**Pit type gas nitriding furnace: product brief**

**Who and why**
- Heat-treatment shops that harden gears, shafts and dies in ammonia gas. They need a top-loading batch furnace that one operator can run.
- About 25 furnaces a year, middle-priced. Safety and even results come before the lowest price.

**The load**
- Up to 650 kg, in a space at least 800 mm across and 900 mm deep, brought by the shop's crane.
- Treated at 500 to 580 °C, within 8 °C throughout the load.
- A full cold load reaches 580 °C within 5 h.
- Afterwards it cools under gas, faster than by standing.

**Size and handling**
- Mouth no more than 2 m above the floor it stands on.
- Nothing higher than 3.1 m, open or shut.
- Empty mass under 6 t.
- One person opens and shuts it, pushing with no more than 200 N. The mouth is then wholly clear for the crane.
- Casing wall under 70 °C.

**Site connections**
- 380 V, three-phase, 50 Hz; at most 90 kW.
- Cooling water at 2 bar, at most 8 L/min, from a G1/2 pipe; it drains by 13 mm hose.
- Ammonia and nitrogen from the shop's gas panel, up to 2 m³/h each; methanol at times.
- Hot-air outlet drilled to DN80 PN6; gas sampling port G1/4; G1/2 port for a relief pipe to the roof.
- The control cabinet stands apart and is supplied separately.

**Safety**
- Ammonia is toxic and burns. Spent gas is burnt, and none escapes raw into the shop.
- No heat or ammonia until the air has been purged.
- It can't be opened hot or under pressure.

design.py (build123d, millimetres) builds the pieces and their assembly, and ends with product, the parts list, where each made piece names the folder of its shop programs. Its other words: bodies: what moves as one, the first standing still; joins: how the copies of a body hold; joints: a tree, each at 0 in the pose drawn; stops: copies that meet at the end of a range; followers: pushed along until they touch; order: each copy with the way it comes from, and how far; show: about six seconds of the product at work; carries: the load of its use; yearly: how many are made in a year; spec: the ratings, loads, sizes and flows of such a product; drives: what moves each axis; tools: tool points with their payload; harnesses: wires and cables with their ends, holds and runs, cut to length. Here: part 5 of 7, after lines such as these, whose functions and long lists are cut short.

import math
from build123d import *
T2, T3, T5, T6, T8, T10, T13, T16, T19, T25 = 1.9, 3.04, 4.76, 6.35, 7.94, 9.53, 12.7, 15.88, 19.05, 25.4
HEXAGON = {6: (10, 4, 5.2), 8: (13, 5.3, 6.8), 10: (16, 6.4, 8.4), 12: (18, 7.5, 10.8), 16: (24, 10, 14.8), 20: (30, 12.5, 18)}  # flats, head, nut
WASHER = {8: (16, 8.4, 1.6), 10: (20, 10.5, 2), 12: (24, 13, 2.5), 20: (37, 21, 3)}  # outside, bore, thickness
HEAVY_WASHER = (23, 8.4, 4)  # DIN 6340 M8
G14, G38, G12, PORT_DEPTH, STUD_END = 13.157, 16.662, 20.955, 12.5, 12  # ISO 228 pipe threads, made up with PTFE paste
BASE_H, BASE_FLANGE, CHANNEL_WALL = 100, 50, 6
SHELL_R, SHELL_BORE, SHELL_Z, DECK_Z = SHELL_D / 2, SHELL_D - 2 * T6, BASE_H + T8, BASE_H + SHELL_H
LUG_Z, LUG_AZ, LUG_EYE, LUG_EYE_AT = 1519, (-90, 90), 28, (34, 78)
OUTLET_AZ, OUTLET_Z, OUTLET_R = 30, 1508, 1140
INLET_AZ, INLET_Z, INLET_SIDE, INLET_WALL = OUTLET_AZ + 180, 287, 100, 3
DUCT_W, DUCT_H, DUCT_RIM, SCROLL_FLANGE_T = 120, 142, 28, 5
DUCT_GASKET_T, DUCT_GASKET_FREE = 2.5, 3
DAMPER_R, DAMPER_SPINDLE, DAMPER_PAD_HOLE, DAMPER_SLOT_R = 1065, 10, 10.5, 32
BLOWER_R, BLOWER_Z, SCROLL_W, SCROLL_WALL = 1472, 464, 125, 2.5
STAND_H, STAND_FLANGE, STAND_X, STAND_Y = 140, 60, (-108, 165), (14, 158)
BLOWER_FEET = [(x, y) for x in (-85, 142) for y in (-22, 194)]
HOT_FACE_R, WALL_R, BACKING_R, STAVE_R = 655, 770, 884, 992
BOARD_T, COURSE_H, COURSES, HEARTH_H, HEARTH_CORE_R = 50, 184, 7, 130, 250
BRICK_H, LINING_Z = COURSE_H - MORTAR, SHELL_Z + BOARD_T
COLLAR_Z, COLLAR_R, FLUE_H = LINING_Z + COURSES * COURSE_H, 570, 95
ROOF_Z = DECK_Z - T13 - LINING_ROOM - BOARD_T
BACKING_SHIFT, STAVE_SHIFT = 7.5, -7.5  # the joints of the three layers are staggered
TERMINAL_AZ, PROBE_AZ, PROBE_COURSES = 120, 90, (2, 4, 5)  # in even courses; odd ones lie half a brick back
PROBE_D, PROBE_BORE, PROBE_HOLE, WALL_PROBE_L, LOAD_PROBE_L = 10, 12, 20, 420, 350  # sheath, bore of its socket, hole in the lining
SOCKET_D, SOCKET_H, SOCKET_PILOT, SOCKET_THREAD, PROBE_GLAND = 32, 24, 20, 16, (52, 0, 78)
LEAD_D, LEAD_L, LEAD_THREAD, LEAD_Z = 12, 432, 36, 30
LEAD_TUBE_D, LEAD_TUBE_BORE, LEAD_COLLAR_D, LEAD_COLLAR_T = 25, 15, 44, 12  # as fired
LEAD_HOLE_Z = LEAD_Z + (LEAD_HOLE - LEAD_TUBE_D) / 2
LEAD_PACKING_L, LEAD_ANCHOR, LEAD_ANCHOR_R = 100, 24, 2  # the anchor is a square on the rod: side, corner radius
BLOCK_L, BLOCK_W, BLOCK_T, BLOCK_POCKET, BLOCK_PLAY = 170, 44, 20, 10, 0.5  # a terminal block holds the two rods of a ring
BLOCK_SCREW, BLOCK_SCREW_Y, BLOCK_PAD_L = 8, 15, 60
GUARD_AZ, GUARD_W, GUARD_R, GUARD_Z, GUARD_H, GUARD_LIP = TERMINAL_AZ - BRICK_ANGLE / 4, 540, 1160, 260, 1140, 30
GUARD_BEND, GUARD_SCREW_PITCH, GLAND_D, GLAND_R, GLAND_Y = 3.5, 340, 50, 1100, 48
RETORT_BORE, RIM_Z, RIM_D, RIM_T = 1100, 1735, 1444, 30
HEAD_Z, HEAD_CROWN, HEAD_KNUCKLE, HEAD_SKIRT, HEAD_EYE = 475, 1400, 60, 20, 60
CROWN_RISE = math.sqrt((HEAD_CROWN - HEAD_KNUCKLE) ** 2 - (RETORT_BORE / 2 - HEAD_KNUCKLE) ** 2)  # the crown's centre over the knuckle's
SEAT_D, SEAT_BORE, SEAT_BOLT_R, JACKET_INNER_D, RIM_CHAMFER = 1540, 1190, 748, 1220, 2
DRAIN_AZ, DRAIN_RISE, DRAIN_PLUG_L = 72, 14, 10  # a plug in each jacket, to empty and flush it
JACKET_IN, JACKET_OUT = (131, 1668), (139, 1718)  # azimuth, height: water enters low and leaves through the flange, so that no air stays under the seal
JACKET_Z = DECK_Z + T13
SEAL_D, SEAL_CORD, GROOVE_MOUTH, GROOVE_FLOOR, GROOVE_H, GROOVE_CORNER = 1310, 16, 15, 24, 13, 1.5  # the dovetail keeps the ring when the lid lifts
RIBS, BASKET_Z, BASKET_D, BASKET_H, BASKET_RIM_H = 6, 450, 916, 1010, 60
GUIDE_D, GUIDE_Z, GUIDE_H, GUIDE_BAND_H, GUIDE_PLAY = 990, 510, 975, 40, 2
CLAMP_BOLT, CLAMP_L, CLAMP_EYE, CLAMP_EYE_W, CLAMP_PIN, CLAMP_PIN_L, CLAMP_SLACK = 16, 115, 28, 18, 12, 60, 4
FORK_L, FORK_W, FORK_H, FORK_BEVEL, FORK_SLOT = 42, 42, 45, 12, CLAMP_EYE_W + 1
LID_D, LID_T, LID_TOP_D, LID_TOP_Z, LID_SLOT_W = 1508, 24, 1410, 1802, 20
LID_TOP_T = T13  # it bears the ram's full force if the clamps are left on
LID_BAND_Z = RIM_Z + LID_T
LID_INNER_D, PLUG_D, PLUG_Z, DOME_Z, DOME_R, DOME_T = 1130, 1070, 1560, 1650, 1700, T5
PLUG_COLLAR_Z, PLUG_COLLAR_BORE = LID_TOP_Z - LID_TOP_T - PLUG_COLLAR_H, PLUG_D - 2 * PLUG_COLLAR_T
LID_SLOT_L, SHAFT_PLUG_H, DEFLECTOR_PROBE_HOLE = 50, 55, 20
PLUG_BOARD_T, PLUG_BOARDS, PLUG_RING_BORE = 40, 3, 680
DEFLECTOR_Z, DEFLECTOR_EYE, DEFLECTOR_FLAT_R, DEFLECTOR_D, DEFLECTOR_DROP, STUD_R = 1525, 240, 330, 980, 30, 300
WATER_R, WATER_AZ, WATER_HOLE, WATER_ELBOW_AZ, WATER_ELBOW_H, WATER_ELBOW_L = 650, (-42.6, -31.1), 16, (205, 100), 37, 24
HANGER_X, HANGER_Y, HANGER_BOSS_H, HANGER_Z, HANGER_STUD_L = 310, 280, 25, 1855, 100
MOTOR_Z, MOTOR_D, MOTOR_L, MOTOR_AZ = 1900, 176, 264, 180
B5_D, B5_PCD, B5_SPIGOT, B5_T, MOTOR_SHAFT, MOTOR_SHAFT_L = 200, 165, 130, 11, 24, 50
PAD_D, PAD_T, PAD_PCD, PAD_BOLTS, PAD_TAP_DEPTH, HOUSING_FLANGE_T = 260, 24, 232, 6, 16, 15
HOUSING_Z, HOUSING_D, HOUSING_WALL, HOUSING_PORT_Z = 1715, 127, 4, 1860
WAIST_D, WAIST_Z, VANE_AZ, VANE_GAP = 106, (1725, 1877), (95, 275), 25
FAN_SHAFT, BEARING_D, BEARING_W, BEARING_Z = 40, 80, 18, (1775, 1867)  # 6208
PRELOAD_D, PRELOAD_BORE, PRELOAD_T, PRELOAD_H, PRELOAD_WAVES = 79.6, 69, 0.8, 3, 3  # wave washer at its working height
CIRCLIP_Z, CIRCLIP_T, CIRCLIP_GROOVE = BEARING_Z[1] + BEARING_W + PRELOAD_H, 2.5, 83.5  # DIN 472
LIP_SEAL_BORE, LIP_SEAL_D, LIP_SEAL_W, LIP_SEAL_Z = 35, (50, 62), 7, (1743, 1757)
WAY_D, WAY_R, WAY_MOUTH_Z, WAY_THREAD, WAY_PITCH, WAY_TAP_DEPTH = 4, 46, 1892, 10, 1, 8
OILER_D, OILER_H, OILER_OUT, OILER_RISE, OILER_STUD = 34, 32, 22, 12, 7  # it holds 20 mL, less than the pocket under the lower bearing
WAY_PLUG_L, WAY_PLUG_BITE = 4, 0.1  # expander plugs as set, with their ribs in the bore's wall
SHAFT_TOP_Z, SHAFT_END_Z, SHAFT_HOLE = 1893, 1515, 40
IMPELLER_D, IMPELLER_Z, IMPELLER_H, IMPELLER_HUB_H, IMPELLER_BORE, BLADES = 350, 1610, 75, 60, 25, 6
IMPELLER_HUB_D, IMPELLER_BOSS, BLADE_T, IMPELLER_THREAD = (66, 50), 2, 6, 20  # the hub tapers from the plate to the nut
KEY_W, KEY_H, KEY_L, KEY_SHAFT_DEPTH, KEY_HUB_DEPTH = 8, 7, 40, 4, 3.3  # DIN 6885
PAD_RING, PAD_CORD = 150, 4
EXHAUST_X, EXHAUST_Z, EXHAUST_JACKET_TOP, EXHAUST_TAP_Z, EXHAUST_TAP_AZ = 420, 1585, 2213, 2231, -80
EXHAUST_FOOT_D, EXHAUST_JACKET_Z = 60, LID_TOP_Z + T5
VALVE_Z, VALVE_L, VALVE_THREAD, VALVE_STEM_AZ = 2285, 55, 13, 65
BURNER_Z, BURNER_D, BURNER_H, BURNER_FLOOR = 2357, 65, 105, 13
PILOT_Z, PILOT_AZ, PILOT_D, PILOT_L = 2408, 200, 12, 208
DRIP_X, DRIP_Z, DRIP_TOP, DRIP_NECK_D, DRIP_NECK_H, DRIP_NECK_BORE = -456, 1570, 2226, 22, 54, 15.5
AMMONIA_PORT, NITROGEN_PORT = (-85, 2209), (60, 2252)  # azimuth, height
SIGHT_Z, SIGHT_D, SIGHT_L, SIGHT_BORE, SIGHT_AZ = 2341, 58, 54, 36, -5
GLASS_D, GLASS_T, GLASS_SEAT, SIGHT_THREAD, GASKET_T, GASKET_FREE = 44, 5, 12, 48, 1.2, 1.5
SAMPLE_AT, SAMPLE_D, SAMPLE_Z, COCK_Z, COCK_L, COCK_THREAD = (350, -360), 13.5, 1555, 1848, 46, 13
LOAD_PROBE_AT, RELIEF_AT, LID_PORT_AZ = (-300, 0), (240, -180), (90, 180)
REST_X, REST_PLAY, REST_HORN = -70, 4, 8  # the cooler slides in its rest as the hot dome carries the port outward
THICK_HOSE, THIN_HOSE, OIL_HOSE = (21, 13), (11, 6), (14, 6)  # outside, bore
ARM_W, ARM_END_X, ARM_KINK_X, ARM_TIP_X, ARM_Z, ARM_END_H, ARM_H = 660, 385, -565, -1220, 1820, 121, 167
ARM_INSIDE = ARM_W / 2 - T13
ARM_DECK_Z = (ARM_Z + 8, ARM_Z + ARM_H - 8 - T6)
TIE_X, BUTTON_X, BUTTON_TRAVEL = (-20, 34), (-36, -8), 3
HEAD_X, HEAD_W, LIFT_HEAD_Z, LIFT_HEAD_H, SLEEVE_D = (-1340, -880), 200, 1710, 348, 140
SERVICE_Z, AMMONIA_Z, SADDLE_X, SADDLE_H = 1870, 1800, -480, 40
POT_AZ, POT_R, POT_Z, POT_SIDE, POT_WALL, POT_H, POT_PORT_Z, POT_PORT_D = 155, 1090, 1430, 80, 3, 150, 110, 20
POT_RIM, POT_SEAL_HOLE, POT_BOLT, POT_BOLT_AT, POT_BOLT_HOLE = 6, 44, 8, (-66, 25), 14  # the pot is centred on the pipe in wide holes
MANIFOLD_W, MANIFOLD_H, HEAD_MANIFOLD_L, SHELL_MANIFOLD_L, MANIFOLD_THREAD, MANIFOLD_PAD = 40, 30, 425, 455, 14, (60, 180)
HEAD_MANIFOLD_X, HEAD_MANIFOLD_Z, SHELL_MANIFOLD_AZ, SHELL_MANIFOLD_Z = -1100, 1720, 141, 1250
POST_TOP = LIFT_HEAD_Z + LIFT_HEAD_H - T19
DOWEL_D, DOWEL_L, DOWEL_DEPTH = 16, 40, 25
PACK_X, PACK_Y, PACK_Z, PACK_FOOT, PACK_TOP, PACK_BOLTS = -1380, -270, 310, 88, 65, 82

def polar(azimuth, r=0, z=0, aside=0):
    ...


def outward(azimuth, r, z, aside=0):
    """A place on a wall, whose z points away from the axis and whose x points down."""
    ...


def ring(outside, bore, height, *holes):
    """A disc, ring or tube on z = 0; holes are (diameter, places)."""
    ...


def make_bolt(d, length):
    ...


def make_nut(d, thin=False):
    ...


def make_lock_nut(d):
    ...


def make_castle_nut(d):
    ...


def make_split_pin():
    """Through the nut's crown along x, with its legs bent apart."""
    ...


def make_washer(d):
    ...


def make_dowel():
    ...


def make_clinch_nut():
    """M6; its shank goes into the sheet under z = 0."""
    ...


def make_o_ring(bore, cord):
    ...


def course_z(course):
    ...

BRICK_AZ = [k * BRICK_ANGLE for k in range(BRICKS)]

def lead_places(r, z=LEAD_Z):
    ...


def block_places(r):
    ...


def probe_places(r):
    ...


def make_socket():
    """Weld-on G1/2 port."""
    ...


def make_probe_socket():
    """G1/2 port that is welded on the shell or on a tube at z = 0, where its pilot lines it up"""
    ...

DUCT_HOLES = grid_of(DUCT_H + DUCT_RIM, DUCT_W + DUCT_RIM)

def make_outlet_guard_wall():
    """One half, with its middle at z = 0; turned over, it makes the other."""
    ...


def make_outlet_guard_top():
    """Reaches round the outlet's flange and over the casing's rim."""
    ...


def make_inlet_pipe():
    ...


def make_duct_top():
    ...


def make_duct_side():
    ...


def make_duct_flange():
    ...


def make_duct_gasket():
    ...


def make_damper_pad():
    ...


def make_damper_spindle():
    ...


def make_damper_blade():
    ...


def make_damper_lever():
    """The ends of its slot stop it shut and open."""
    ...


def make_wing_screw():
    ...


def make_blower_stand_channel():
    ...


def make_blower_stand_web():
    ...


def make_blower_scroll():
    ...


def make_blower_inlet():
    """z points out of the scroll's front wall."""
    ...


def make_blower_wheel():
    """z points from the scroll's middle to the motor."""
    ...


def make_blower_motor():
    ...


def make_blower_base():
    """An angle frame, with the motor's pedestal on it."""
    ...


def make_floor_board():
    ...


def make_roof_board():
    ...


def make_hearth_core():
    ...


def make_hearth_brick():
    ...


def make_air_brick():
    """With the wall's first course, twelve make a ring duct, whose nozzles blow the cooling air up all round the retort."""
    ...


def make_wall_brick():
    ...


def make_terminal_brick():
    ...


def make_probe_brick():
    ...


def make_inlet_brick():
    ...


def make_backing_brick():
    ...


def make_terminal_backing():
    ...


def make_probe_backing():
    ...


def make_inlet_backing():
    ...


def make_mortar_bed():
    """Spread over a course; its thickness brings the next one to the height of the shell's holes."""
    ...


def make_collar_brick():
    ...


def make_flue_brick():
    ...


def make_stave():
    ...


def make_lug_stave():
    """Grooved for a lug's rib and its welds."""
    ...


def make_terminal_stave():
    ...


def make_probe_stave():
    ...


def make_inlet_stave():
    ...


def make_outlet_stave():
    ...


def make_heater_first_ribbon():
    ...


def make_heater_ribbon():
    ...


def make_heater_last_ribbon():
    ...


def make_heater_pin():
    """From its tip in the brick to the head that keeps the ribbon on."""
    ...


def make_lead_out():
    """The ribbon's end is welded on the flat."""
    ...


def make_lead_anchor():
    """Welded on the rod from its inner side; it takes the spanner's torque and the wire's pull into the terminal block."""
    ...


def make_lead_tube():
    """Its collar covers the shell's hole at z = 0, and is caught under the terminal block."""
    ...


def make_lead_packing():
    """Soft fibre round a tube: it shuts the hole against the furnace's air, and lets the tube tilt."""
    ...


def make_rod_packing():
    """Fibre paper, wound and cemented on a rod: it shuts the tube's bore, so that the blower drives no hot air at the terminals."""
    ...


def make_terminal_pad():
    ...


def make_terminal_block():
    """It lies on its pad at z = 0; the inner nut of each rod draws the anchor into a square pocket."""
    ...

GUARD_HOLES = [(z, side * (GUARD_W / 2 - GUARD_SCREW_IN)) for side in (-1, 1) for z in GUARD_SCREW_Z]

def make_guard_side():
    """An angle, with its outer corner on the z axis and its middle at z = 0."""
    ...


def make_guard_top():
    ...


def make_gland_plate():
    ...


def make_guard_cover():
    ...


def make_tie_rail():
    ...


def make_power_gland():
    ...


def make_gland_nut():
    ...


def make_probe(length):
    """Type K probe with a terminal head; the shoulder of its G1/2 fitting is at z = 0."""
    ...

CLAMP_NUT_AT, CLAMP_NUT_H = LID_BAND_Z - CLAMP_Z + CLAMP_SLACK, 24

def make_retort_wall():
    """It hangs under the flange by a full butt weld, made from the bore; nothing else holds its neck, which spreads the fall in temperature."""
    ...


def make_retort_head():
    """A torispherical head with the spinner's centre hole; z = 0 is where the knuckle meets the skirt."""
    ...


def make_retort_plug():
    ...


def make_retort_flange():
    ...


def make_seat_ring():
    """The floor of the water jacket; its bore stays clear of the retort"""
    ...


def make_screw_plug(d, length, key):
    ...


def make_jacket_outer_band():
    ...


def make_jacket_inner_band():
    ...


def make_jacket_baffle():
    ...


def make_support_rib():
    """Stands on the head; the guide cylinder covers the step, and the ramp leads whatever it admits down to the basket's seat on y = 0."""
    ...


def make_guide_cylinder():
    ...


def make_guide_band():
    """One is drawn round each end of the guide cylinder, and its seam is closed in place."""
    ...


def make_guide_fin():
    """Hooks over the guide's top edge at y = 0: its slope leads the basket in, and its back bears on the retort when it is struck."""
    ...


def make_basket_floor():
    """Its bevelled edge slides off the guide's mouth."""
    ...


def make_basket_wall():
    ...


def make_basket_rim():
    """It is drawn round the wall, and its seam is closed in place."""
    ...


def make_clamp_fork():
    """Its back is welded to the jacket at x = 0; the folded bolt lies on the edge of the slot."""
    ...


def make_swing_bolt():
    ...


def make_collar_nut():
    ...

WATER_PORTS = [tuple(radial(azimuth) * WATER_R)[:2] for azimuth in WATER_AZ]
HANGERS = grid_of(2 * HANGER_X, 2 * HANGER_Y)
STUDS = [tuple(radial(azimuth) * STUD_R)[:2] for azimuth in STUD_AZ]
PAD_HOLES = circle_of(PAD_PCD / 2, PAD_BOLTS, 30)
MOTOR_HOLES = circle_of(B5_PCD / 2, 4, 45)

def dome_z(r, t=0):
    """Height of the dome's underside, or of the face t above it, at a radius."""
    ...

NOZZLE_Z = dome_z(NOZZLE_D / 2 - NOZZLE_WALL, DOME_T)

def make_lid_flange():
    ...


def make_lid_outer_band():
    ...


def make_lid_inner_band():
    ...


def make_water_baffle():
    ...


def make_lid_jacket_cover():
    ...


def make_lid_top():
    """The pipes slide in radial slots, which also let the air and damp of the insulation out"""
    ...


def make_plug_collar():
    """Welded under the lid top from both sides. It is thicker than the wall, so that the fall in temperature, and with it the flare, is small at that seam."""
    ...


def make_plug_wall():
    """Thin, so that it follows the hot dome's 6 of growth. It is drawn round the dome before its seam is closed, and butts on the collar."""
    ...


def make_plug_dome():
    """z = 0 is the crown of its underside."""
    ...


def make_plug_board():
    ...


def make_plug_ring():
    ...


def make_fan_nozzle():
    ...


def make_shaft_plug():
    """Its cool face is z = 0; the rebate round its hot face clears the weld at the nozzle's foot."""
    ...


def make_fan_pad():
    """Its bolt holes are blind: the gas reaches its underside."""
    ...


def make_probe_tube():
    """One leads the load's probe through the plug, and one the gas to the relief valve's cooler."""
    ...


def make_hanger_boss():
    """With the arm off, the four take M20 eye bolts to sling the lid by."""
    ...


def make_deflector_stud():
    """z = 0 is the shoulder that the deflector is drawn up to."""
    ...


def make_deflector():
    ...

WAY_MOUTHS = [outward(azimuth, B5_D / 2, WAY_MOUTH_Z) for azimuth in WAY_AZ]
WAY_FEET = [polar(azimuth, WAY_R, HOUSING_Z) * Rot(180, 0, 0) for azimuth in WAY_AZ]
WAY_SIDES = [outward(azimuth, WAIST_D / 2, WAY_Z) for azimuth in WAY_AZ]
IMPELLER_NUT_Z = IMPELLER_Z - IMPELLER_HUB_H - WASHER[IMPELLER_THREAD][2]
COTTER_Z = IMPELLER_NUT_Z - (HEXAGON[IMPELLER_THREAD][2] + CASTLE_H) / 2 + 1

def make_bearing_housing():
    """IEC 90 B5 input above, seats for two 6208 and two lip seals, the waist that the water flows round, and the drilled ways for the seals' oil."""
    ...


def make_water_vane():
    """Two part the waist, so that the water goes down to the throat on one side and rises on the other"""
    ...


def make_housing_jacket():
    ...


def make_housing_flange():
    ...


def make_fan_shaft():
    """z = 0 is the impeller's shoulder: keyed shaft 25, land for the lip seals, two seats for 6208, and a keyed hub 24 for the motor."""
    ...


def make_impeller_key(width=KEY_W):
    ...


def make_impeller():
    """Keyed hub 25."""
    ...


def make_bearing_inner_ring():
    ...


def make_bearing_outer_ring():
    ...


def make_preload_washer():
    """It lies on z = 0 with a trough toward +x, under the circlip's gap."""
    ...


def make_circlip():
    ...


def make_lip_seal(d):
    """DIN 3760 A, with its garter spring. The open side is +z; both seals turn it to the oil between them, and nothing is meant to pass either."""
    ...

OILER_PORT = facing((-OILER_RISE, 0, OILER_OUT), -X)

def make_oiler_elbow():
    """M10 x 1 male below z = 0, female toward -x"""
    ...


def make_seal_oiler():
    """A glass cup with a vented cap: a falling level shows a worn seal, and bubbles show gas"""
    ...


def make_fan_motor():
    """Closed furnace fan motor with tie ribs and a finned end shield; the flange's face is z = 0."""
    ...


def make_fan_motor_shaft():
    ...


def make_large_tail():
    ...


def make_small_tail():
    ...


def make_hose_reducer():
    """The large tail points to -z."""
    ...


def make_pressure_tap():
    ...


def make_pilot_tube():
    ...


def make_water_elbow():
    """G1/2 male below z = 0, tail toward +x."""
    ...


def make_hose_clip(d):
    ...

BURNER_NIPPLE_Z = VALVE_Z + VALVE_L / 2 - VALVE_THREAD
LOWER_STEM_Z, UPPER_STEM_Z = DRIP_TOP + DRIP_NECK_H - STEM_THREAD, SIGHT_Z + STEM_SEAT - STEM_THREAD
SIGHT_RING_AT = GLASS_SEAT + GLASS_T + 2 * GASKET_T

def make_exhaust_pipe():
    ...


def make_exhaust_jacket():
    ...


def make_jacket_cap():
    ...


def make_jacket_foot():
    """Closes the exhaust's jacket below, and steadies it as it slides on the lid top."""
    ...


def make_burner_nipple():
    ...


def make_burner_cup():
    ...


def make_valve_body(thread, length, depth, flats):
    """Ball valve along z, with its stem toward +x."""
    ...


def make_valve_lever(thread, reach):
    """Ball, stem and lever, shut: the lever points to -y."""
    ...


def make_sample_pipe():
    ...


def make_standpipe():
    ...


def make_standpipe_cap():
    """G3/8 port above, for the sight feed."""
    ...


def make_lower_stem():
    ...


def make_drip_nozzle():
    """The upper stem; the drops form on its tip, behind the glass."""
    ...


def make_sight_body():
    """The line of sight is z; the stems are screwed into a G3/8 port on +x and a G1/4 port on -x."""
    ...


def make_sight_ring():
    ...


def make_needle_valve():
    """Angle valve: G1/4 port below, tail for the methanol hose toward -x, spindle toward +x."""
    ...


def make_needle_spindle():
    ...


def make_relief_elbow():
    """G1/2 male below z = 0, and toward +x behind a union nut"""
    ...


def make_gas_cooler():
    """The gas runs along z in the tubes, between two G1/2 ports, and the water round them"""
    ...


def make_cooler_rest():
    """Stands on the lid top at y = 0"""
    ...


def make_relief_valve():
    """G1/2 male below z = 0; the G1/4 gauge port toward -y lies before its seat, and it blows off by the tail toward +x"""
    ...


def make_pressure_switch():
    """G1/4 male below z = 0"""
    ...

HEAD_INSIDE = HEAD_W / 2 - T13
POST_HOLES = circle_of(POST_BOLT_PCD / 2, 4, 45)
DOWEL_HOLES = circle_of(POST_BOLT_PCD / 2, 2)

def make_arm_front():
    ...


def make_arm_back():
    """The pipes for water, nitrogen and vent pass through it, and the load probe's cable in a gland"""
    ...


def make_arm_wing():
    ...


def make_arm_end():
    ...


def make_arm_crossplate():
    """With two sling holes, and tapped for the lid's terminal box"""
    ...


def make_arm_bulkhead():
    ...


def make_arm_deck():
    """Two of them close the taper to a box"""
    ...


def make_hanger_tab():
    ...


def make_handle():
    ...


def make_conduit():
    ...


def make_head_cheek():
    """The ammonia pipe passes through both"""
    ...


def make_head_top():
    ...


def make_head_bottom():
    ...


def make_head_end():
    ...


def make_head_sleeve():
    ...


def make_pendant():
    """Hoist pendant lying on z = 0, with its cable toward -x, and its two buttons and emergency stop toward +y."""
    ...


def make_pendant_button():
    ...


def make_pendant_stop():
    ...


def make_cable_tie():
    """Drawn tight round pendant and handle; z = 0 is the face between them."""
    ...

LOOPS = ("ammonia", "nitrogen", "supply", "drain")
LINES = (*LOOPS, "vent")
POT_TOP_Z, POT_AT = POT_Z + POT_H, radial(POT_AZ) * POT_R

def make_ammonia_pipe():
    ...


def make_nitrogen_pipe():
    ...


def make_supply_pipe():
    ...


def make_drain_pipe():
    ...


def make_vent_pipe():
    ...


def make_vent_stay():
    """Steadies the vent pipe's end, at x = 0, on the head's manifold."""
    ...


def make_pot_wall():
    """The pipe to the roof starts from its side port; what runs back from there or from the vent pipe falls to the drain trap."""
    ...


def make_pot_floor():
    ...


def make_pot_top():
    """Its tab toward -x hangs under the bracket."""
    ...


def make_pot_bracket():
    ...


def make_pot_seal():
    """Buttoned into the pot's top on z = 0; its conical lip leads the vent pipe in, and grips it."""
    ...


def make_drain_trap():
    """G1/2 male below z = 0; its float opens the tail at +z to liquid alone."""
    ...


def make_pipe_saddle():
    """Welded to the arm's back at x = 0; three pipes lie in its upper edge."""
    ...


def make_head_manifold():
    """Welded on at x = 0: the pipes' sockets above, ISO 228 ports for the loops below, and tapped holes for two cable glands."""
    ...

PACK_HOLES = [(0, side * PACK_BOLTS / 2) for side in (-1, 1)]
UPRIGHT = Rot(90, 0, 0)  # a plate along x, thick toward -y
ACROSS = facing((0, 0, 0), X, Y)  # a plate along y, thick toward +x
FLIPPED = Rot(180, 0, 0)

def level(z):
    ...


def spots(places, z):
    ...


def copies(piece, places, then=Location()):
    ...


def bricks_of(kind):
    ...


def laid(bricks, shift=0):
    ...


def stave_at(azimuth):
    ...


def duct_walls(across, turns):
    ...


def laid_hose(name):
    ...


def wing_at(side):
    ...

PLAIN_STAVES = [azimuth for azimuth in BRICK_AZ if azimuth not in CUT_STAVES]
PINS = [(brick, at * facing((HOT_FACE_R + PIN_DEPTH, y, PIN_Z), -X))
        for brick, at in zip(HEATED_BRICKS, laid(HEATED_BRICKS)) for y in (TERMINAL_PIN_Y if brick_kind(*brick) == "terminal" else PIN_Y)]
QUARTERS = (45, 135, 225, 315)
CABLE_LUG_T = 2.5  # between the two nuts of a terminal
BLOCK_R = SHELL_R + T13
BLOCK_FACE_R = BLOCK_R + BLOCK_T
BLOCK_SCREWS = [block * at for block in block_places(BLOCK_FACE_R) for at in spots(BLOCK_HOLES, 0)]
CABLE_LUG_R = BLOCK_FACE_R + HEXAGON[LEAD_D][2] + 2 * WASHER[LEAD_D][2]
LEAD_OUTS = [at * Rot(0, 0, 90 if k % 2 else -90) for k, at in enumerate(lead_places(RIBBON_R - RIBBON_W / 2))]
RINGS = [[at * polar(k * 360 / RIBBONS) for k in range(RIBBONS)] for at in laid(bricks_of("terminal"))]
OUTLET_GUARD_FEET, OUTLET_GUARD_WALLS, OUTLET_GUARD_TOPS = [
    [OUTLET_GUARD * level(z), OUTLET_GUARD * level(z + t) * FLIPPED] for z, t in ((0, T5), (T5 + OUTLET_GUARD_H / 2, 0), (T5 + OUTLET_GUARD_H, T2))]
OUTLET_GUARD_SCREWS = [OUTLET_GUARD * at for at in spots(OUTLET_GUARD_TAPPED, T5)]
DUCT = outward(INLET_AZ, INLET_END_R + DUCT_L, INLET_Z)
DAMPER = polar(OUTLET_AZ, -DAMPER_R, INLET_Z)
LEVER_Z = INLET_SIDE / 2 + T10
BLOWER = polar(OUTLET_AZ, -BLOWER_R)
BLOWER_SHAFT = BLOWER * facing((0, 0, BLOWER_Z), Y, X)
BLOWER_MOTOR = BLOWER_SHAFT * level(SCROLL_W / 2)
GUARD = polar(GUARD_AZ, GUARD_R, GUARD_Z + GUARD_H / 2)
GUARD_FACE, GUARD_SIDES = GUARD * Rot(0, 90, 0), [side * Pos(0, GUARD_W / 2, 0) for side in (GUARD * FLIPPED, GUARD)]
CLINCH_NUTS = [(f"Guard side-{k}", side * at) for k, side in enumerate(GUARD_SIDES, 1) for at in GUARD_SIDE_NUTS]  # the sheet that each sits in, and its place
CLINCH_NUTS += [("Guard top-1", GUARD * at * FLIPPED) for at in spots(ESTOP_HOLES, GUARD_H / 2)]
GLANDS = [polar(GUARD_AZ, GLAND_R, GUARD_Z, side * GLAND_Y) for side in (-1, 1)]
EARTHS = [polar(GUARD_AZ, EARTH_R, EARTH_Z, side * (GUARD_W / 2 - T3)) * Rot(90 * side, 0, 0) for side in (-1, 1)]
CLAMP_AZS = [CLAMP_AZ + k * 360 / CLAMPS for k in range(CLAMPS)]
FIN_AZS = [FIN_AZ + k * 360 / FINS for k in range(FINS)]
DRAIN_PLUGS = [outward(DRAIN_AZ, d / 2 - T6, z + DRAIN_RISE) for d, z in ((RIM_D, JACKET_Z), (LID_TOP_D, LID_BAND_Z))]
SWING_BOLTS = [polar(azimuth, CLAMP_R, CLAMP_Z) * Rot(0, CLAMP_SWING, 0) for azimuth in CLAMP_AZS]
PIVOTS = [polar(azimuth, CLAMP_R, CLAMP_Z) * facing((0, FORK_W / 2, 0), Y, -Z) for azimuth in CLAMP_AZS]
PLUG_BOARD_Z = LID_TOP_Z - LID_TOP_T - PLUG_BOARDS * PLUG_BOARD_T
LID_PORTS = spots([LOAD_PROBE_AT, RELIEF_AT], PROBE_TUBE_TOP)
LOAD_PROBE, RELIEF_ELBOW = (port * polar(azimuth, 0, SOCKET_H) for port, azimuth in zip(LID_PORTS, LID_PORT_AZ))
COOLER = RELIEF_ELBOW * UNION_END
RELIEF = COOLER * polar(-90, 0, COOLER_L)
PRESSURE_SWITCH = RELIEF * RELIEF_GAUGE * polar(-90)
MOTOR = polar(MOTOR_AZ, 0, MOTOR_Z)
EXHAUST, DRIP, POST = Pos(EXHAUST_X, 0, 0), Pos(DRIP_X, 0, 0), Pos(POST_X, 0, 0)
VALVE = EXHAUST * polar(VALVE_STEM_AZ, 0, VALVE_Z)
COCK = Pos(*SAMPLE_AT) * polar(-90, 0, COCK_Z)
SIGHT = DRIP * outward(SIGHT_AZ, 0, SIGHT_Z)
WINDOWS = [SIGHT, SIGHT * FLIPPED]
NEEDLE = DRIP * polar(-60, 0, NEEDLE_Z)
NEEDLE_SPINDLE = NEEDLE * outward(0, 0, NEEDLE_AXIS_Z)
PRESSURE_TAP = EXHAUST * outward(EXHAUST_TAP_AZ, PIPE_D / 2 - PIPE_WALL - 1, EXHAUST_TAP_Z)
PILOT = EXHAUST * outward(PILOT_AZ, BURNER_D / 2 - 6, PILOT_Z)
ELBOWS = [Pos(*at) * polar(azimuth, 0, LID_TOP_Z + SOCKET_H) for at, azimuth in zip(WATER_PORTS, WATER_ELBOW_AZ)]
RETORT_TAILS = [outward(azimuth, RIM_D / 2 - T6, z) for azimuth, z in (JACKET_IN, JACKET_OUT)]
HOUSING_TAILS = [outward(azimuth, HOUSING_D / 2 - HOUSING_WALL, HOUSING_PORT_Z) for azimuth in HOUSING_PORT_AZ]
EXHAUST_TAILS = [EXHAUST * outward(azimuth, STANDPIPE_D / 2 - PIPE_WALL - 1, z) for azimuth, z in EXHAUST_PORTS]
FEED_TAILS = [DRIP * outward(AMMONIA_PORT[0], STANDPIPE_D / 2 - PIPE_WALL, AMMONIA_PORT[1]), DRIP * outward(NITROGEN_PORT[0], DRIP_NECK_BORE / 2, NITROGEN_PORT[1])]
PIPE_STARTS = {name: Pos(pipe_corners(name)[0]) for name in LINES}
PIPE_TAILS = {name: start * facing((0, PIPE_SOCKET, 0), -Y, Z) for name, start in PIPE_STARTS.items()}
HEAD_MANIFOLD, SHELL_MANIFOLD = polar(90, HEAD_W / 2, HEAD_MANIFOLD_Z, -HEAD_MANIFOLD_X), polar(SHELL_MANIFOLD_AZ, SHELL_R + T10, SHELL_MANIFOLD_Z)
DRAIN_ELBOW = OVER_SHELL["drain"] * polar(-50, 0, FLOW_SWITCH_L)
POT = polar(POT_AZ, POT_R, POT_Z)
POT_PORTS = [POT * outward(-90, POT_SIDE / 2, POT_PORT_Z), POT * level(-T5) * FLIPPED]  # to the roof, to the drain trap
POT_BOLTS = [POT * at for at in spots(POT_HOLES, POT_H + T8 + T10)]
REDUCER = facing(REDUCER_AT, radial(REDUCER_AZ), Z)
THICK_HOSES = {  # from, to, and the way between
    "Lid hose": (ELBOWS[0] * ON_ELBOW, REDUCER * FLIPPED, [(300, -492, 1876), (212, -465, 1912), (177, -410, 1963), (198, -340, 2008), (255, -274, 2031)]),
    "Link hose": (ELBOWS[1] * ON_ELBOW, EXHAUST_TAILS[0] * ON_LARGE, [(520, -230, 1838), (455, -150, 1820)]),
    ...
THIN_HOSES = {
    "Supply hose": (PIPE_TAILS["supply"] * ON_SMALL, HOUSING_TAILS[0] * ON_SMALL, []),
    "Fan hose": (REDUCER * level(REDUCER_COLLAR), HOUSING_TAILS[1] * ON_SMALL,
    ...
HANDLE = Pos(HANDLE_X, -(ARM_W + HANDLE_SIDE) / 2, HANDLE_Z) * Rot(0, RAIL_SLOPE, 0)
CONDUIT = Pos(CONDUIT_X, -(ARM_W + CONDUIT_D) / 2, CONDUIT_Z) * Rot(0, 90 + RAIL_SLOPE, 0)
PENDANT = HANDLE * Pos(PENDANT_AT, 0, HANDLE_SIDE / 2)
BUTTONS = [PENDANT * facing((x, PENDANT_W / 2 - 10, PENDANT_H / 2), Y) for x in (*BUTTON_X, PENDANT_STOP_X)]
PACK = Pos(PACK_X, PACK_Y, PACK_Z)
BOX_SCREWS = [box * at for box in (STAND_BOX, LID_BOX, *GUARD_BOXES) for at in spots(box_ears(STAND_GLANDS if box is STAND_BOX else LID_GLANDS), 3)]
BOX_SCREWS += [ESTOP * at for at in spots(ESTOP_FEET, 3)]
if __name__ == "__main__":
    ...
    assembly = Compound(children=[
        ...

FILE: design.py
        *copies(make_outlet_guard_wall(), OUTLET_GUARD_WALLS),  # Outlet guard wall
        *copies(make_outlet_guard_top(), OUTLET_GUARD_TOPS),  # Outlet guard top
        outward(INLET_AZ, math.ceil(STAVE_R), INLET_Z) * make_inlet_pipe(),  # Inlet pipe-1
        *copies(make_duct_top(), duct_walls(DUCT_H, (0, 180))),  # Duct top
        *copies(make_duct_side(), duct_walls(DUCT_W, (90, 270))),  # Duct side
        DUCT * make_duct_flange(),  # Duct flange-1
        DUCT * level(T6 - (DUCT_GASKET_FREE - DUCT_GASKET_T) / 2) * make_duct_gasket(),  # Duct gasket-1
        DAMPER * level(INLET_SIDE / 2) * make_damper_pad(),  # Damper pad-1
        DAMPER * level(-INLET_SIDE / 2 - 4) * make_damper_spindle(),  # Damper spindle-1
        DAMPER * Pos(DAMPER_SPINDLE / 2, 0, 0) * ACROSS * make_damper_blade(),  # Damper blade-1
        DAMPER * level(LEVER_Z) * make_damper_lever(),  # Damper lever-1
        DAMPER * Pos(0, -DAMPER_SLOT_R, LEVER_Z + T5) * make_wing_screw(),  # Wing screw-1
        *copies(make_blower_stand_channel(), [BLOWER * Pos(sum(STAND_X) / 2, y, 0) * Rot(0, 0, turn) for y, turn in zip(STAND_Y, (180, 0))]),  # Blower stand channel
        *copies(make_blower_stand_web(), [BLOWER * Pos(x, STAND_Y[0], 0) for x in (STAND_X[0], STAND_X[1] - T6)], ACROSS),  # Blower stand web
        BLOWER * level(STAND_H) * make_blower_base(),  # Blower base-1
        BLOWER * level(BLOWER_Z) * make_blower_scroll(),  # Blower scroll-1
        BLOWER_SHAFT * FLIPPED * level(SCROLL_W / 2) * make_blower_inlet(),  # Blower inlet-1
        BLOWER_SHAFT * make_blower_wheel(),  # Blower wheel-1
        BLOWER_MOTOR * make_blower_motor(),  # Blower motor-1
        *copies(make_bolt(8, 25), [DUCT * at * FLIPPED for at in spots(DUCT_HOLES, 0)] + [BLOWER * at for at in spots(BLOWER_FEET, STAND_H + 4)]),  # Blower bolt
        *copies(make_lock_nut(8), [DUCT * at for at in spots(DUCT_HOLES, T6 + DUCT_GASKET_T + SCROLL_FLANGE_T)] + [BLOWER * at * FLIPPED for at in spots(BLOWER_FEET, STAND_H - CHANNEL_WALL)]),  # Blower nut

        *copies(make_floor_board(), [polar(azimuth, 0, BASE_H + T8) for azimuth in QUARTERS]),  # Floor board
        *copies(make_stave(), map(stave_at, PLAIN_STAVES)),  # Stave
        stave_at(TERMINAL_AZ) * make_terminal_stave(),  # Terminal stave-1
        stave_at(PROBE_AZ) * make_probe_stave(),  # Probe stave-1
        stave_at(INLET_AZ) * make_inlet_stave(),  # Inlet stave-1
        stave_at(OUTLET_AZ) * make_outlet_stave(),  # Outlet stave-1
        stave_at(LUG_AZ[0]) * make_lug_stave(),  # Lug stave-1
        level(LINING_Z) * make_hearth_core(),  # Hearth core-1
        *copies(make_hearth_brick(), [polar(azimuth, 0, LINING_Z) for azimuth in BRICK_AZ]),  # Hearth brick
        *copies(make_air_brick(), [polar(azimuth, 0, LINING_Z) for azimuth in BRICK_AZ]),  # Air brick
        *copies(make_wall_brick(), laid(bricks_of("plain"))),  # Wall brick
        *copies(make_terminal_brick(), laid(bricks_of("terminal"))),  # Terminal brick
        *copies(make_probe_brick(), laid(bricks_of("probe"))),  # Probe brick
        *copies(make_inlet_brick(), laid(bricks_of("inlet"))),  # Inlet brick
        *copies(make_backing_brick(), laid(bricks_of("plain"), BACKING_SHIFT)),  # Backing brick
        *copies(make_terminal_backing(), laid(bricks_of("terminal"), BACKING_SHIFT)),  # Terminal backing
        *copies(make_probe_backing(), laid(bricks_of("probe"), BACKING_SHIFT)),  # Probe backing
        *copies(make_inlet_backing(), laid(bricks_of("inlet"), BACKING_SHIFT)),  # Inlet backing
        *copies(make_collar_brick(), [polar(azimuth, 0, COLLAR_Z) for azimuth in BRICK_AZ if azimuth != OUTLET_AZ]),  # Collar brick
        polar(OUTLET_AZ, 0, COLLAR_Z) * make_flue_brick(),  # Flue brick-1
        *copies(make_mortar_bed(), [level(course_z(course) + BRICK_H) for course in range(COURSES)]),  # Mortar bed
        *copies(make_roof_board(), [polar(azimuth, 0, ROOF_Z) for azimuth in QUARTERS]),  # Roof board

        *copies(make_heater_first_ribbon(), [places[0] for places in RINGS]),  # Heater first ribbon
        *copies(make_heater_ribbon(), [at for places in RINGS for at in places[1:-1]]),  # Heater ribbon
        *copies(make_heater_last_ribbon(), [places[-1] for places in RINGS]),  # Heater last ribbon
        *copies(make_heater_pin(), [at for _, at in PINS]),  # Heater pin
        *copies(make_lead_tube(), lead_places(SHELL_R)),  # Lead tube
        *copies(make_lead_packing(), lead_places(SHELL_R - T3 - LEAD_PACKING_L, LEAD_HOLE_Z)),  # Lead packing
        *copies(make_lead_out(), LEAD_OUTS),  # Lead out
        *copies(make_rod_packing(), lead_places(SHELL_R + LEAD_COLLAR_T - LEAD_PACKING_L)),  # Rod packing
        *copies(make_lead_anchor(), lead_places(BLOCK_R + BLOCK_POCKET - T5)),  # Lead anchor
        *copies(make_terminal_pad(), block_places(SHELL_R)),  # Terminal pad
        *copies(make_terminal_block(), block_places(BLOCK_R)),  # Terminal block
        *copies(make_washer(BLOCK_SCREW), BLOCK_SCREWS),  # Block washer
        *copies(make_bolt(BLOCK_SCREW, 30), BLOCK_SCREWS, level(WASHER[BLOCK_SCREW][2])),  # Block screw
        *copies(make_washer(LEAD_D), lead_places(BLOCK_FACE_R) + lead_places(CABLE_LUG_R - WASHER[LEAD_D][2])),  # Terminal washer
        *copies(make_nut(LEAD_D), lead_places(BLOCK_FACE_R + WASHER[LEAD_D][2]) + lead_places(CABLE_LUG_R + CABLE_LUG_T)),  # Terminal nut
        *copies(make_guard_side(), GUARD_SIDES),  # Guard side
        *copies(make_clinch_nut(), [at for _, at in CLINCH_NUTS]),  # Clinch nut
        GUARD * level(GUARD_H / 2) * make_guard_top(),  # Guard top-1
        GUARD * level(-GUARD_H / 2 - T5) * make_gland_plate(),  # Gland plate-1
        GUARD_FACE * make_guard_cover(),  # Guard cover-1

        *copies(make_bolt(6, 12), [GUARD_FACE * at for at in spots(GUARD_HOLES, T2)] + BOX_SCREWS + OUTLET_GUARD_SCREWS),  # Cover screw
        *copies(make_power_gland(), GLANDS, level(-T5) * FLIPPED),  # Power gland
        *copies(make_gland_nut(), GLANDS),  # Gland nut
        polar(GUARD_AZ, GLAND_R, GUARD_Z) * make_tie_rail(),  # Tie rail-1
        *copies(ring(10, 0, 30), EARTHS),  # Earth stud
        *copies(make_nut(10), EARTHS + [at * level(HEXAGON[10][2] + CABLE_LUG_T) for at in EARTHS]),  # Earth nut
        *copies(make_probe_socket(), probe_places(SHELL_R) + LID_PORTS),  # Probe socket
        *copies(make_probe(WALL_PROBE_L), probe_places(SHELL_R + SOCKET_H)),  # Wall thermocouple

        level(HEAD_Z + HEAD_SKIRT) * make_retort_wall(),  # Retort wall-1
        level(HEAD_Z) * make_retort_head(),  # Retort head-1
        level(HEAD_Z + CROWN_RISE - HEAD_CROWN - T8) * make_retort_plug(),  # Retort plug-1
        level(RIM_Z - RIM_T) * make_retort_flange(),  # Retort flange-1
        level(DECK_Z) * make_seat_ring(),  # Seat ring-1
        level(JACKET_Z) * make_jacket_outer_band(),  # Jacket outer band-1
        level(JACKET_Z) * make_jacket_inner_band(),  # Jacket inner band-1
        polar((JACKET_IN[0] + JACKET_OUT[0]) / 2, JACKET_INNER_D / 2, JACKET_Z, T6 / 2) * UPRIGHT * make_jacket_baffle(),  # Jacket baffle-1
        *copies(make_support_rib(), [polar(k * 360 / RIBS, 0, BASKET_Z, T13 / 2) for k in range(RIBS)], UPRIGHT),  # Support rib
        level(RIM_Z - GROOVE_H + SEAL_CORD / 2) * make_o_ring(SEAL_D - SEAL_CORD, SEAL_CORD),  # Lid seal-1
        level(GUIDE_Z) * make_guide_cylinder(),  # Guide cylinder-1
        *copies(make_guide_band(), [level(GUIDE_Z), level(GUIDE_Z + GUIDE_H - GUIDE_BAND_H)]),  # Guide band
        *copies(make_guide_fin(), [polar(azimuth, 0, GUIDE_Z + GUIDE_H, T8 / 2) for azimuth in FIN_AZS], UPRIGHT),  # Guide fin
        level(BASKET_Z) * make_basket_floor(),  # Basket floor-1
        level(BASKET_Z + T13) * make_basket_wall(),  # Basket wall-1
        level(BASKET_Z + T13 + BASKET_H - BASKET_RIM_H) * make_basket_rim(),  # Basket rim-1
        *copies(make_clamp_fork(), [polar(azimuth, RIM_D / 2, JACKET_Z) for azimuth in CLAMP_AZS]),  # Clamp fork
        *copies(make_swing_bolt(), SWING_BOLTS),  # Swing bolt
        *copies(make_collar_nut(), SWING_BOLTS, level(CLAMP_NUT_AT)),  # Clamp nut
        *copies(make_bolt(CLAMP_PIN, CLAMP_PIN_L), PIVOTS),  # Pivot bolt
        *copies(make_lock_nut(CLAMP_PIN), PIVOTS, level(-FORK_W) * FLIPPED),  # Pivot nut

        level(RIM_Z) * make_lid_flange(),  # Lid flange-1
        level(LID_BAND_Z) * make_lid_outer_band(),  # Lid outer band-1
        level(LID_BAND_Z) * make_lid_inner_band(),  # Lid inner band-1
        polar(sum(WATER_AZ) / 2, LID_INNER_D / 2, LID_BAND_Z, T6 / 2) * UPRIGHT * make_water_baffle(),  # Water baffle-1
        level(LID_TOP_Z - LID_TOP_T) * make_lid_jacket_cover(),  # Lid jacket cover-1
        *copies(make_screw_plug(G14, DRAIN_PLUG_L, 7), DRAIN_PLUGS),  # Drain plug
        level(LID_TOP_Z - LID_TOP_T) * make_lid_top(),  # Lid top-1
        level(PLUG_COLLAR_Z) * make_plug_collar(),  # Plug collar-1
        level(PLUG_Z) * make_plug_wall(),  # Plug wall-1
        level(DOME_Z) * make_plug_dome(),  # Plug dome-1
        *copies(make_plug_board(), [level(PLUG_BOARD_Z + k * PLUG_BOARD_T) for k in range(PLUG_BOARDS)]),  # Plug board
        level(PLUG_BOARD_Z - PLUG_BOARD_T) * make_plug_ring(),  # Plug ring-1
        level(NOZZLE_Z) * make_fan_nozzle(),  # Fan nozzle-1
        level(dome_z(SHAFT_HOLE / 2, DOME_T) + SHAFT_PLUG_H) * FLIPPED * make_shaft_plug(),  # Shaft plug-1
        level(LID_TOP_Z) * make_fan_pad(),  # Fan pad-1
        level(LID_TOP_Z + PAD_T - 0.3 * PAD_CORD) * make_o_ring(PAD_RING, PAD_CORD),  # Pad seal-1
        *copies(make_probe_tube(), LID_PORTS, FLIPPED),  # Probe tube
        *copies(make_socket(), spots(WATER_PORTS, LID_TOP_Z) + POT_PORTS),  # Socket
        LOAD_PROBE * make_probe(LOAD_PROBE_L),  # Load thermocouple-1
        RELIEF_ELBOW * make_relief_elbow(),  # Relief elbow-1
        COOLER * make_gas_cooler(),  # Gas cooler-1
        Pos(REST_X, RELIEF_AT[1], LID_TOP_Z) * ACROSS * make_cooler_rest(),  # Cooler rest-1
        RELIEF * make_relief_valve(),  # Relief valve-1
        PRESSURE_SWITCH * make_pressure_switch(),  # Pressure switch-1
        *copies(make_hanger_boss(), spots(HANGERS, LID_TOP_Z)),  # Hanger boss
        *copies(ring(20, 0, HANGER_STUD_L), spots(HANGERS, LID_TOP_Z + 1)),  # Hanger stud
        *copies(make_nut(20), spots(HANGERS, HANGER_Z - HEXAGON[20][2]) + spots(HANGERS, HANGER_Z + T16 + WASHER[20][2])),  # Hanger nut
        *copies(make_washer(20), spots(HANGERS, HANGER_Z + T16)),  # Hanger washer
        *copies(make_deflector_stud(), spots(STUDS, DEFLECTOR_Z + T3)),  # Deflector stud
        level(DEFLECTOR_Z) * make_deflector(),  # Deflector-1
        *copies(make_nut(12), spots(STUDS, DEFLECTOR_Z), FLIPPED),  # Deflector nut
        *copies(make_nut(12, thin=True), spots(STUDS, DEFLECTOR_Z - HEXAGON[12][2]), FLIPPED),  # Deflector lock nut

        level(HOUSING_Z) * make_bearing_housing(),  # Bearing housing-1
        *copies(make_water_vane(), [polar(azimuth, WAIST_D / 2, WAIST_Z[0], T3 / 2) for azimuth in VANE_AZ], UPRIGHT),  # Water vane
        level(HOUSING_Z) * make_housing_jacket(),  # Housing jacket-1
        level(LID_TOP_Z + PAD_T) * make_housing_flange(),  # Housing flange-1
        *copies(make_washer(10), spots(PAD_HOLES, LID_TOP_Z + PAD_T + HOUSING_FLANGE_T)),  # Housing washer
        *copies(make_bolt(10, 30), spots(PAD_HOLES, LID_TOP_Z + PAD_T + HOUSING_FLANGE_T + WASHER[10][2])),  # Housing bolt
        level(IMPELLER_Z) * make_fan_shaft(),  # Fan shaft-1
        *copies(make_bearing_inner_ring(), map(level, BEARING_Z)),  # Bearing inner ring
        *copies(make_bearing_outer_ring(), map(level, BEARING_Z)),  # Bearing outer ring
        level(CIRCLIP_Z - PRELOAD_H) * make_preload_washer(),  # Preload washer-1
        level(CIRCLIP_Z) * make_circlip(),  # Circlip-1
        level(LIP_SEAL_Z[0]) * make_lip_seal(LIP_SEAL_D[0]),  # Lip seal-1
        level(LIP_SEAL_Z[1] + LIP_SEAL_W) * FLIPPED * make_lip_seal(LIP_SEAL_D[1]),  # Upper lip seal-1
        *copies(ring(WAY_D + WAY_PLUG_BITE, 0, WAY_PLUG_L), WAY_FEET + WAY_SIDES, FLIPPED),  # Sealing plug
        WAY_MOUTHS[0] * make_oiler_elbow(),  # Oiler elbow-1
        WAY_MOUTHS[0] * OILER_PORT * make_seal_oiler(),  # Seal oiler-1
        WAY_MOUTHS[1] * level(-OILER_STUD) * make_screw_plug(WAY_THREAD, WAY_TAP_DEPTH, 5),  # Bleed plug-1
        outward(0, IMPELLER_BORE / 2 - KEY_SHAFT_DEPTH, IMPELLER_Z - IMPELLER_HUB_H / 2) * make_impeller_key(),  # Impeller key-1
        level(IMPELLER_Z) * make_impeller(),  # Impeller-1
        level(IMPELLER_NUT_Z) * make_washer(IMPELLER_THREAD),  # Impeller washer-1
        polar(30, 0, IMPELLER_NUT_Z) * FLIPPED * make_castle_nut(IMPELLER_THREAD),  # Impeller nut-1
        level(COTTER_Z) * make_split_pin(),  # Split pin-1
        MOTOR * make_fan_motor(),  # Fan motor-1
        level(MOTOR_Z) * make_fan_motor_shaft(),  # Fan motor shaft-1
        *copies(make_washer(10), spots(MOTOR_HOLES, MOTOR_Z + B5_T)),  # Motor washer
        *copies(make_bolt(10, 25), spots(MOTOR_HOLES, MOTOR_Z + B5_T + WASHER[10][2]) + [PACK * at * FLIPPED for at in spots(PACK_HOLES, -PACK_FOOT - T8)]),  # Motor bolt

        EXHAUST * level(EXHAUST_Z) * make_exhaust_pipe(),  # Exhaust pipe-1
        EXHAUST * level(LID_TOP_Z) * make_jacket_foot(),  # Jacket foot-1
        EXHAUST * level(EXHAUST_JACKET_Z) * make_exhaust_jacket(),  # Exhaust jacket-1
        EXHAUST * level(EXHAUST_JACKET_TOP - T3) * make_jacket_cap(),  # Jacket cap-1
        PRESSURE_TAP * make_pressure_tap(),  # Pressure tap-1
        VALVE * make_valve_body(G12, VALVE_L, VALVE_THREAD, 25),  # Exhaust valve-1
        VALVE * make_valve_lever(G12, 90),  # Exhaust valve lever-1
        EXHAUST * level(BURNER_NIPPLE_Z) * make_burner_nipple(),  # Burner nipple-1
        EXHAUST * polar(PILOT_AZ, 0, BURNER_Z) * make_burner_cup(),  # Burner cup-1
        PILOT * make_pilot_tube(),  # Pilot tube-1
        Pos(*SAMPLE_AT, SAMPLE_Z) * make_sample_pipe(),  # Sample pipe-1
        COCK * make_valve_body(G14, COCK_L, COCK_THREAD, 21),  # Sample cock-1
        COCK * make_valve_lever(G14, 28),  # Sample cock lever-1
        DRIP * level(DRIP_Z) * make_standpipe(),  # Standpipe-1
        DRIP * polar(NITROGEN_PORT[0], 0, DRIP_TOP) * make_standpipe_cap(),  # Standpipe cap-1
        DRIP * level(LOWER_STEM_Z) * make_lower_stem(),  # Lower stem-1
        SIGHT * make_sight_body(),  # Sight body-1
        *copies(ring(GLASS_D, 0, GLASS_T), WINDOWS, level(GLASS_SEAT + GASKET_T)),  # Sight glass
        *copies(ring(GLASS_D, SIGHT_BORE, GASKET_FREE), [side * level(z - (GASKET_FREE - GASKET_T) / 2) for z in (GLASS_SEAT, SIGHT_RING_AT - GASKET_T) for side in WINDOWS]),  # Sight gasket
        *copies(make_sight_ring(), WINDOWS, level(SIGHT_RING_AT)),  # Sight ring
        DRIP * level(UPPER_STEM_Z) * make_drip_nozzle(),  # Drip nozzle-1
        NEEDLE * make_needle_valve(),  # Needle valve-1
        NEEDLE_SPINDLE * make_needle_spindle(),  # Needle spindle-1
        *copies(make_water_elbow(), ELBOWS + [DRAIN_ELBOW]),  # Water elbow
        *copies(make_large_tail(), RETORT_TAILS + EXHAUST_TAILS + [PIPE_TAILS[name] for name in LINES[3:]]),  # Large tail
        *copies(make_small_tail(), FEED_TAILS + HOUSING_TAILS + [PIPE_TAILS[name] for name in LOOPS[:3]]),  # Small tail
        REDUCER * make_hose_reducer(),  # Hose reducer-1
        laid_hose("Lid hose"),  # Lid hose-1
        laid_hose("Link hose"),  # Link hose-1
        laid_hose("Drain hose"),  # Drain hose-1
        laid_hose("Inlet hose"),  # Inlet hose-1
        laid_hose("Jacket hose"),  # Jacket hose-1
        laid_hose("Vent hose"),  # Vent hose-1
        laid_hose("Cooler hose"),  # Cooler hose-1
        laid_hose("Supply hose"),  # Supply hose-1
        laid_hose("Fan hose"),  # Fan hose-1
        laid_hose("Ammonia hose"),  # Ammonia hose-1
        laid_hose("Nitrogen hose"),  # Nitrogen hose-1
        *copies(make_hose_clip(THICK_HOSE[0]), [end for hose in THICK_HOSES.values() for end in hose[:2]], Rot(0, 0, 180) * level(4)),  # Large hose clip
        *copies(make_hose_clip(THIN_HOSE[0]), [end for hose in THIN_HOSES.values() for end in hose[:2]], level(3)),  # Small hose clip

        Pos(0, -ARM_INSIDE, ARM_Z) * UPRIGHT * make_arm_front(),  # Arm front-1
        Pos(0, ARM_W / 2, ARM_Z) * UPRIGHT * make_arm_back(),  # Arm back-1
        *copies(make_arm_wing(), map(wing_at, (-1, 1))),  # Arm wing
        Pos(ARM_END_X - T13, 0, ARM_Z) * ACROSS * make_arm_end(),  # Arm end-1
        Pos(ARM_KINK_X, 0, ARM_Z) * ACROSS * make_arm_crossplate(),  # Arm crossplate-1
        Pos(HEAD_X[1], 0, ARM_Z) * ACROSS * make_arm_bulkhead(),  # Arm bulkhead-1
        *copies(make_arm_deck(), [Pos(ARM_KINK_X, 0, z) for z in ARM_DECK_Z]),  # Arm deck
        *copies(make_hanger_tab(), [Pos(x, y, HANGER_Z) * Rot(0, 0, 180 * (y < 0)) for x, y in HANGERS]),  # Hanger tab
        HANDLE * Rot(0, 90, 0) * make_handle(),  # Handle-1
        CONDUIT * make_conduit(),  # Conduit-1
        PENDANT * make_pendant(),  # Pendant-1
        *copies(make_pendant_button(), BUTTONS[:2]),  # Pendant button
        BUTTONS[2] * make_pendant_stop(),  # Pendant stop button-1
        *copies(make_cable_tie(), [PENDANT * Pos(x, 0, 0) for x in TIE_X]),  # Cable tie
        *copies(make_head_cheek(), [Pos(HEAD_X[0], y, LIFT_HEAD_Z) for y in (-HEAD_INSIDE, HEAD_W / 2)], UPRIGHT),  # Head cheek
        POST * level(POST_TOP) * make_head_top(),  # Head top-1
        POST * level(LIFT_HEAD_Z) * make_head_bottom(),  # Head bottom-1
        *copies(make_head_end(), [Pos(x, 0, LIFT_HEAD_Z + T19) for x in (HEAD_X[0], HEAD_X[1] - T13)], ACROSS),  # Head end
        POST * level(LIFT_HEAD_Z) * make_head_sleeve(),  # Head sleeve-1
        *copies(make_bolt(16, 45), [POST * at for at in spots(POST_HOLES, POST_TOP + T19)]),  # Head bolt
        *copies(make_dowel(), [POST * at for at in spots(DOWEL_HOLES, POST_TOP + T19 - DOWEL_L)]),  # Head dowel

        PIPE_STARTS["ammonia"] * make_ammonia_pipe(),  # Ammonia pipe-1
        PIPE_STARTS["nitrogen"] * make_nitrogen_pipe(),  # Nitrogen pipe-1
        PIPE_STARTS["supply"] * make_supply_pipe(),  # Supply pipe-1
        PIPE_STARTS["drain"] * make_drain_pipe(),  # Drain pipe-1
        PIPE_STARTS["vent"] * make_vent_pipe(),  # Vent pipe-1
        Pos(POT_AT) * level(HEAD_MANIFOLD_Z + (MANIFOLD_H - T5) / 2) * make_vent_stay(),  # Vent stay-1
        POT * make_pot_wall(),  # Pot wall-1
        POT * level(-T5) * make_pot_floor(),  # Pot floor-1
        POT * level(POT_H) * make_pot_top(),  # Pot top-1
        POT * level(POT_H) * make_pot_seal(),  # Pot seal-1
        POT * level(POT_H + T8) * make_pot_bracket(),  # Pot bracket-1
        *copies(ring(*HEAVY_WASHER), POT_BOLTS),  # Pot washer
        *copies(make_bolt(POT_BOLT, 25), POT_BOLTS, level(HEAVY_WASHER[2])),  # Pot bolt
        POT_PORTS[1] * level(SOCKET_H) * make_drain_trap(),  # Drain trap-1
        Pos(SADDLE_X, ARM_W / 2, SERVICE_Z) * ACROSS * make_pipe_saddle(),  # Pipe saddle-1
        HEAD_MANIFOLD * make_head_manifold(),  # Head manifold-1
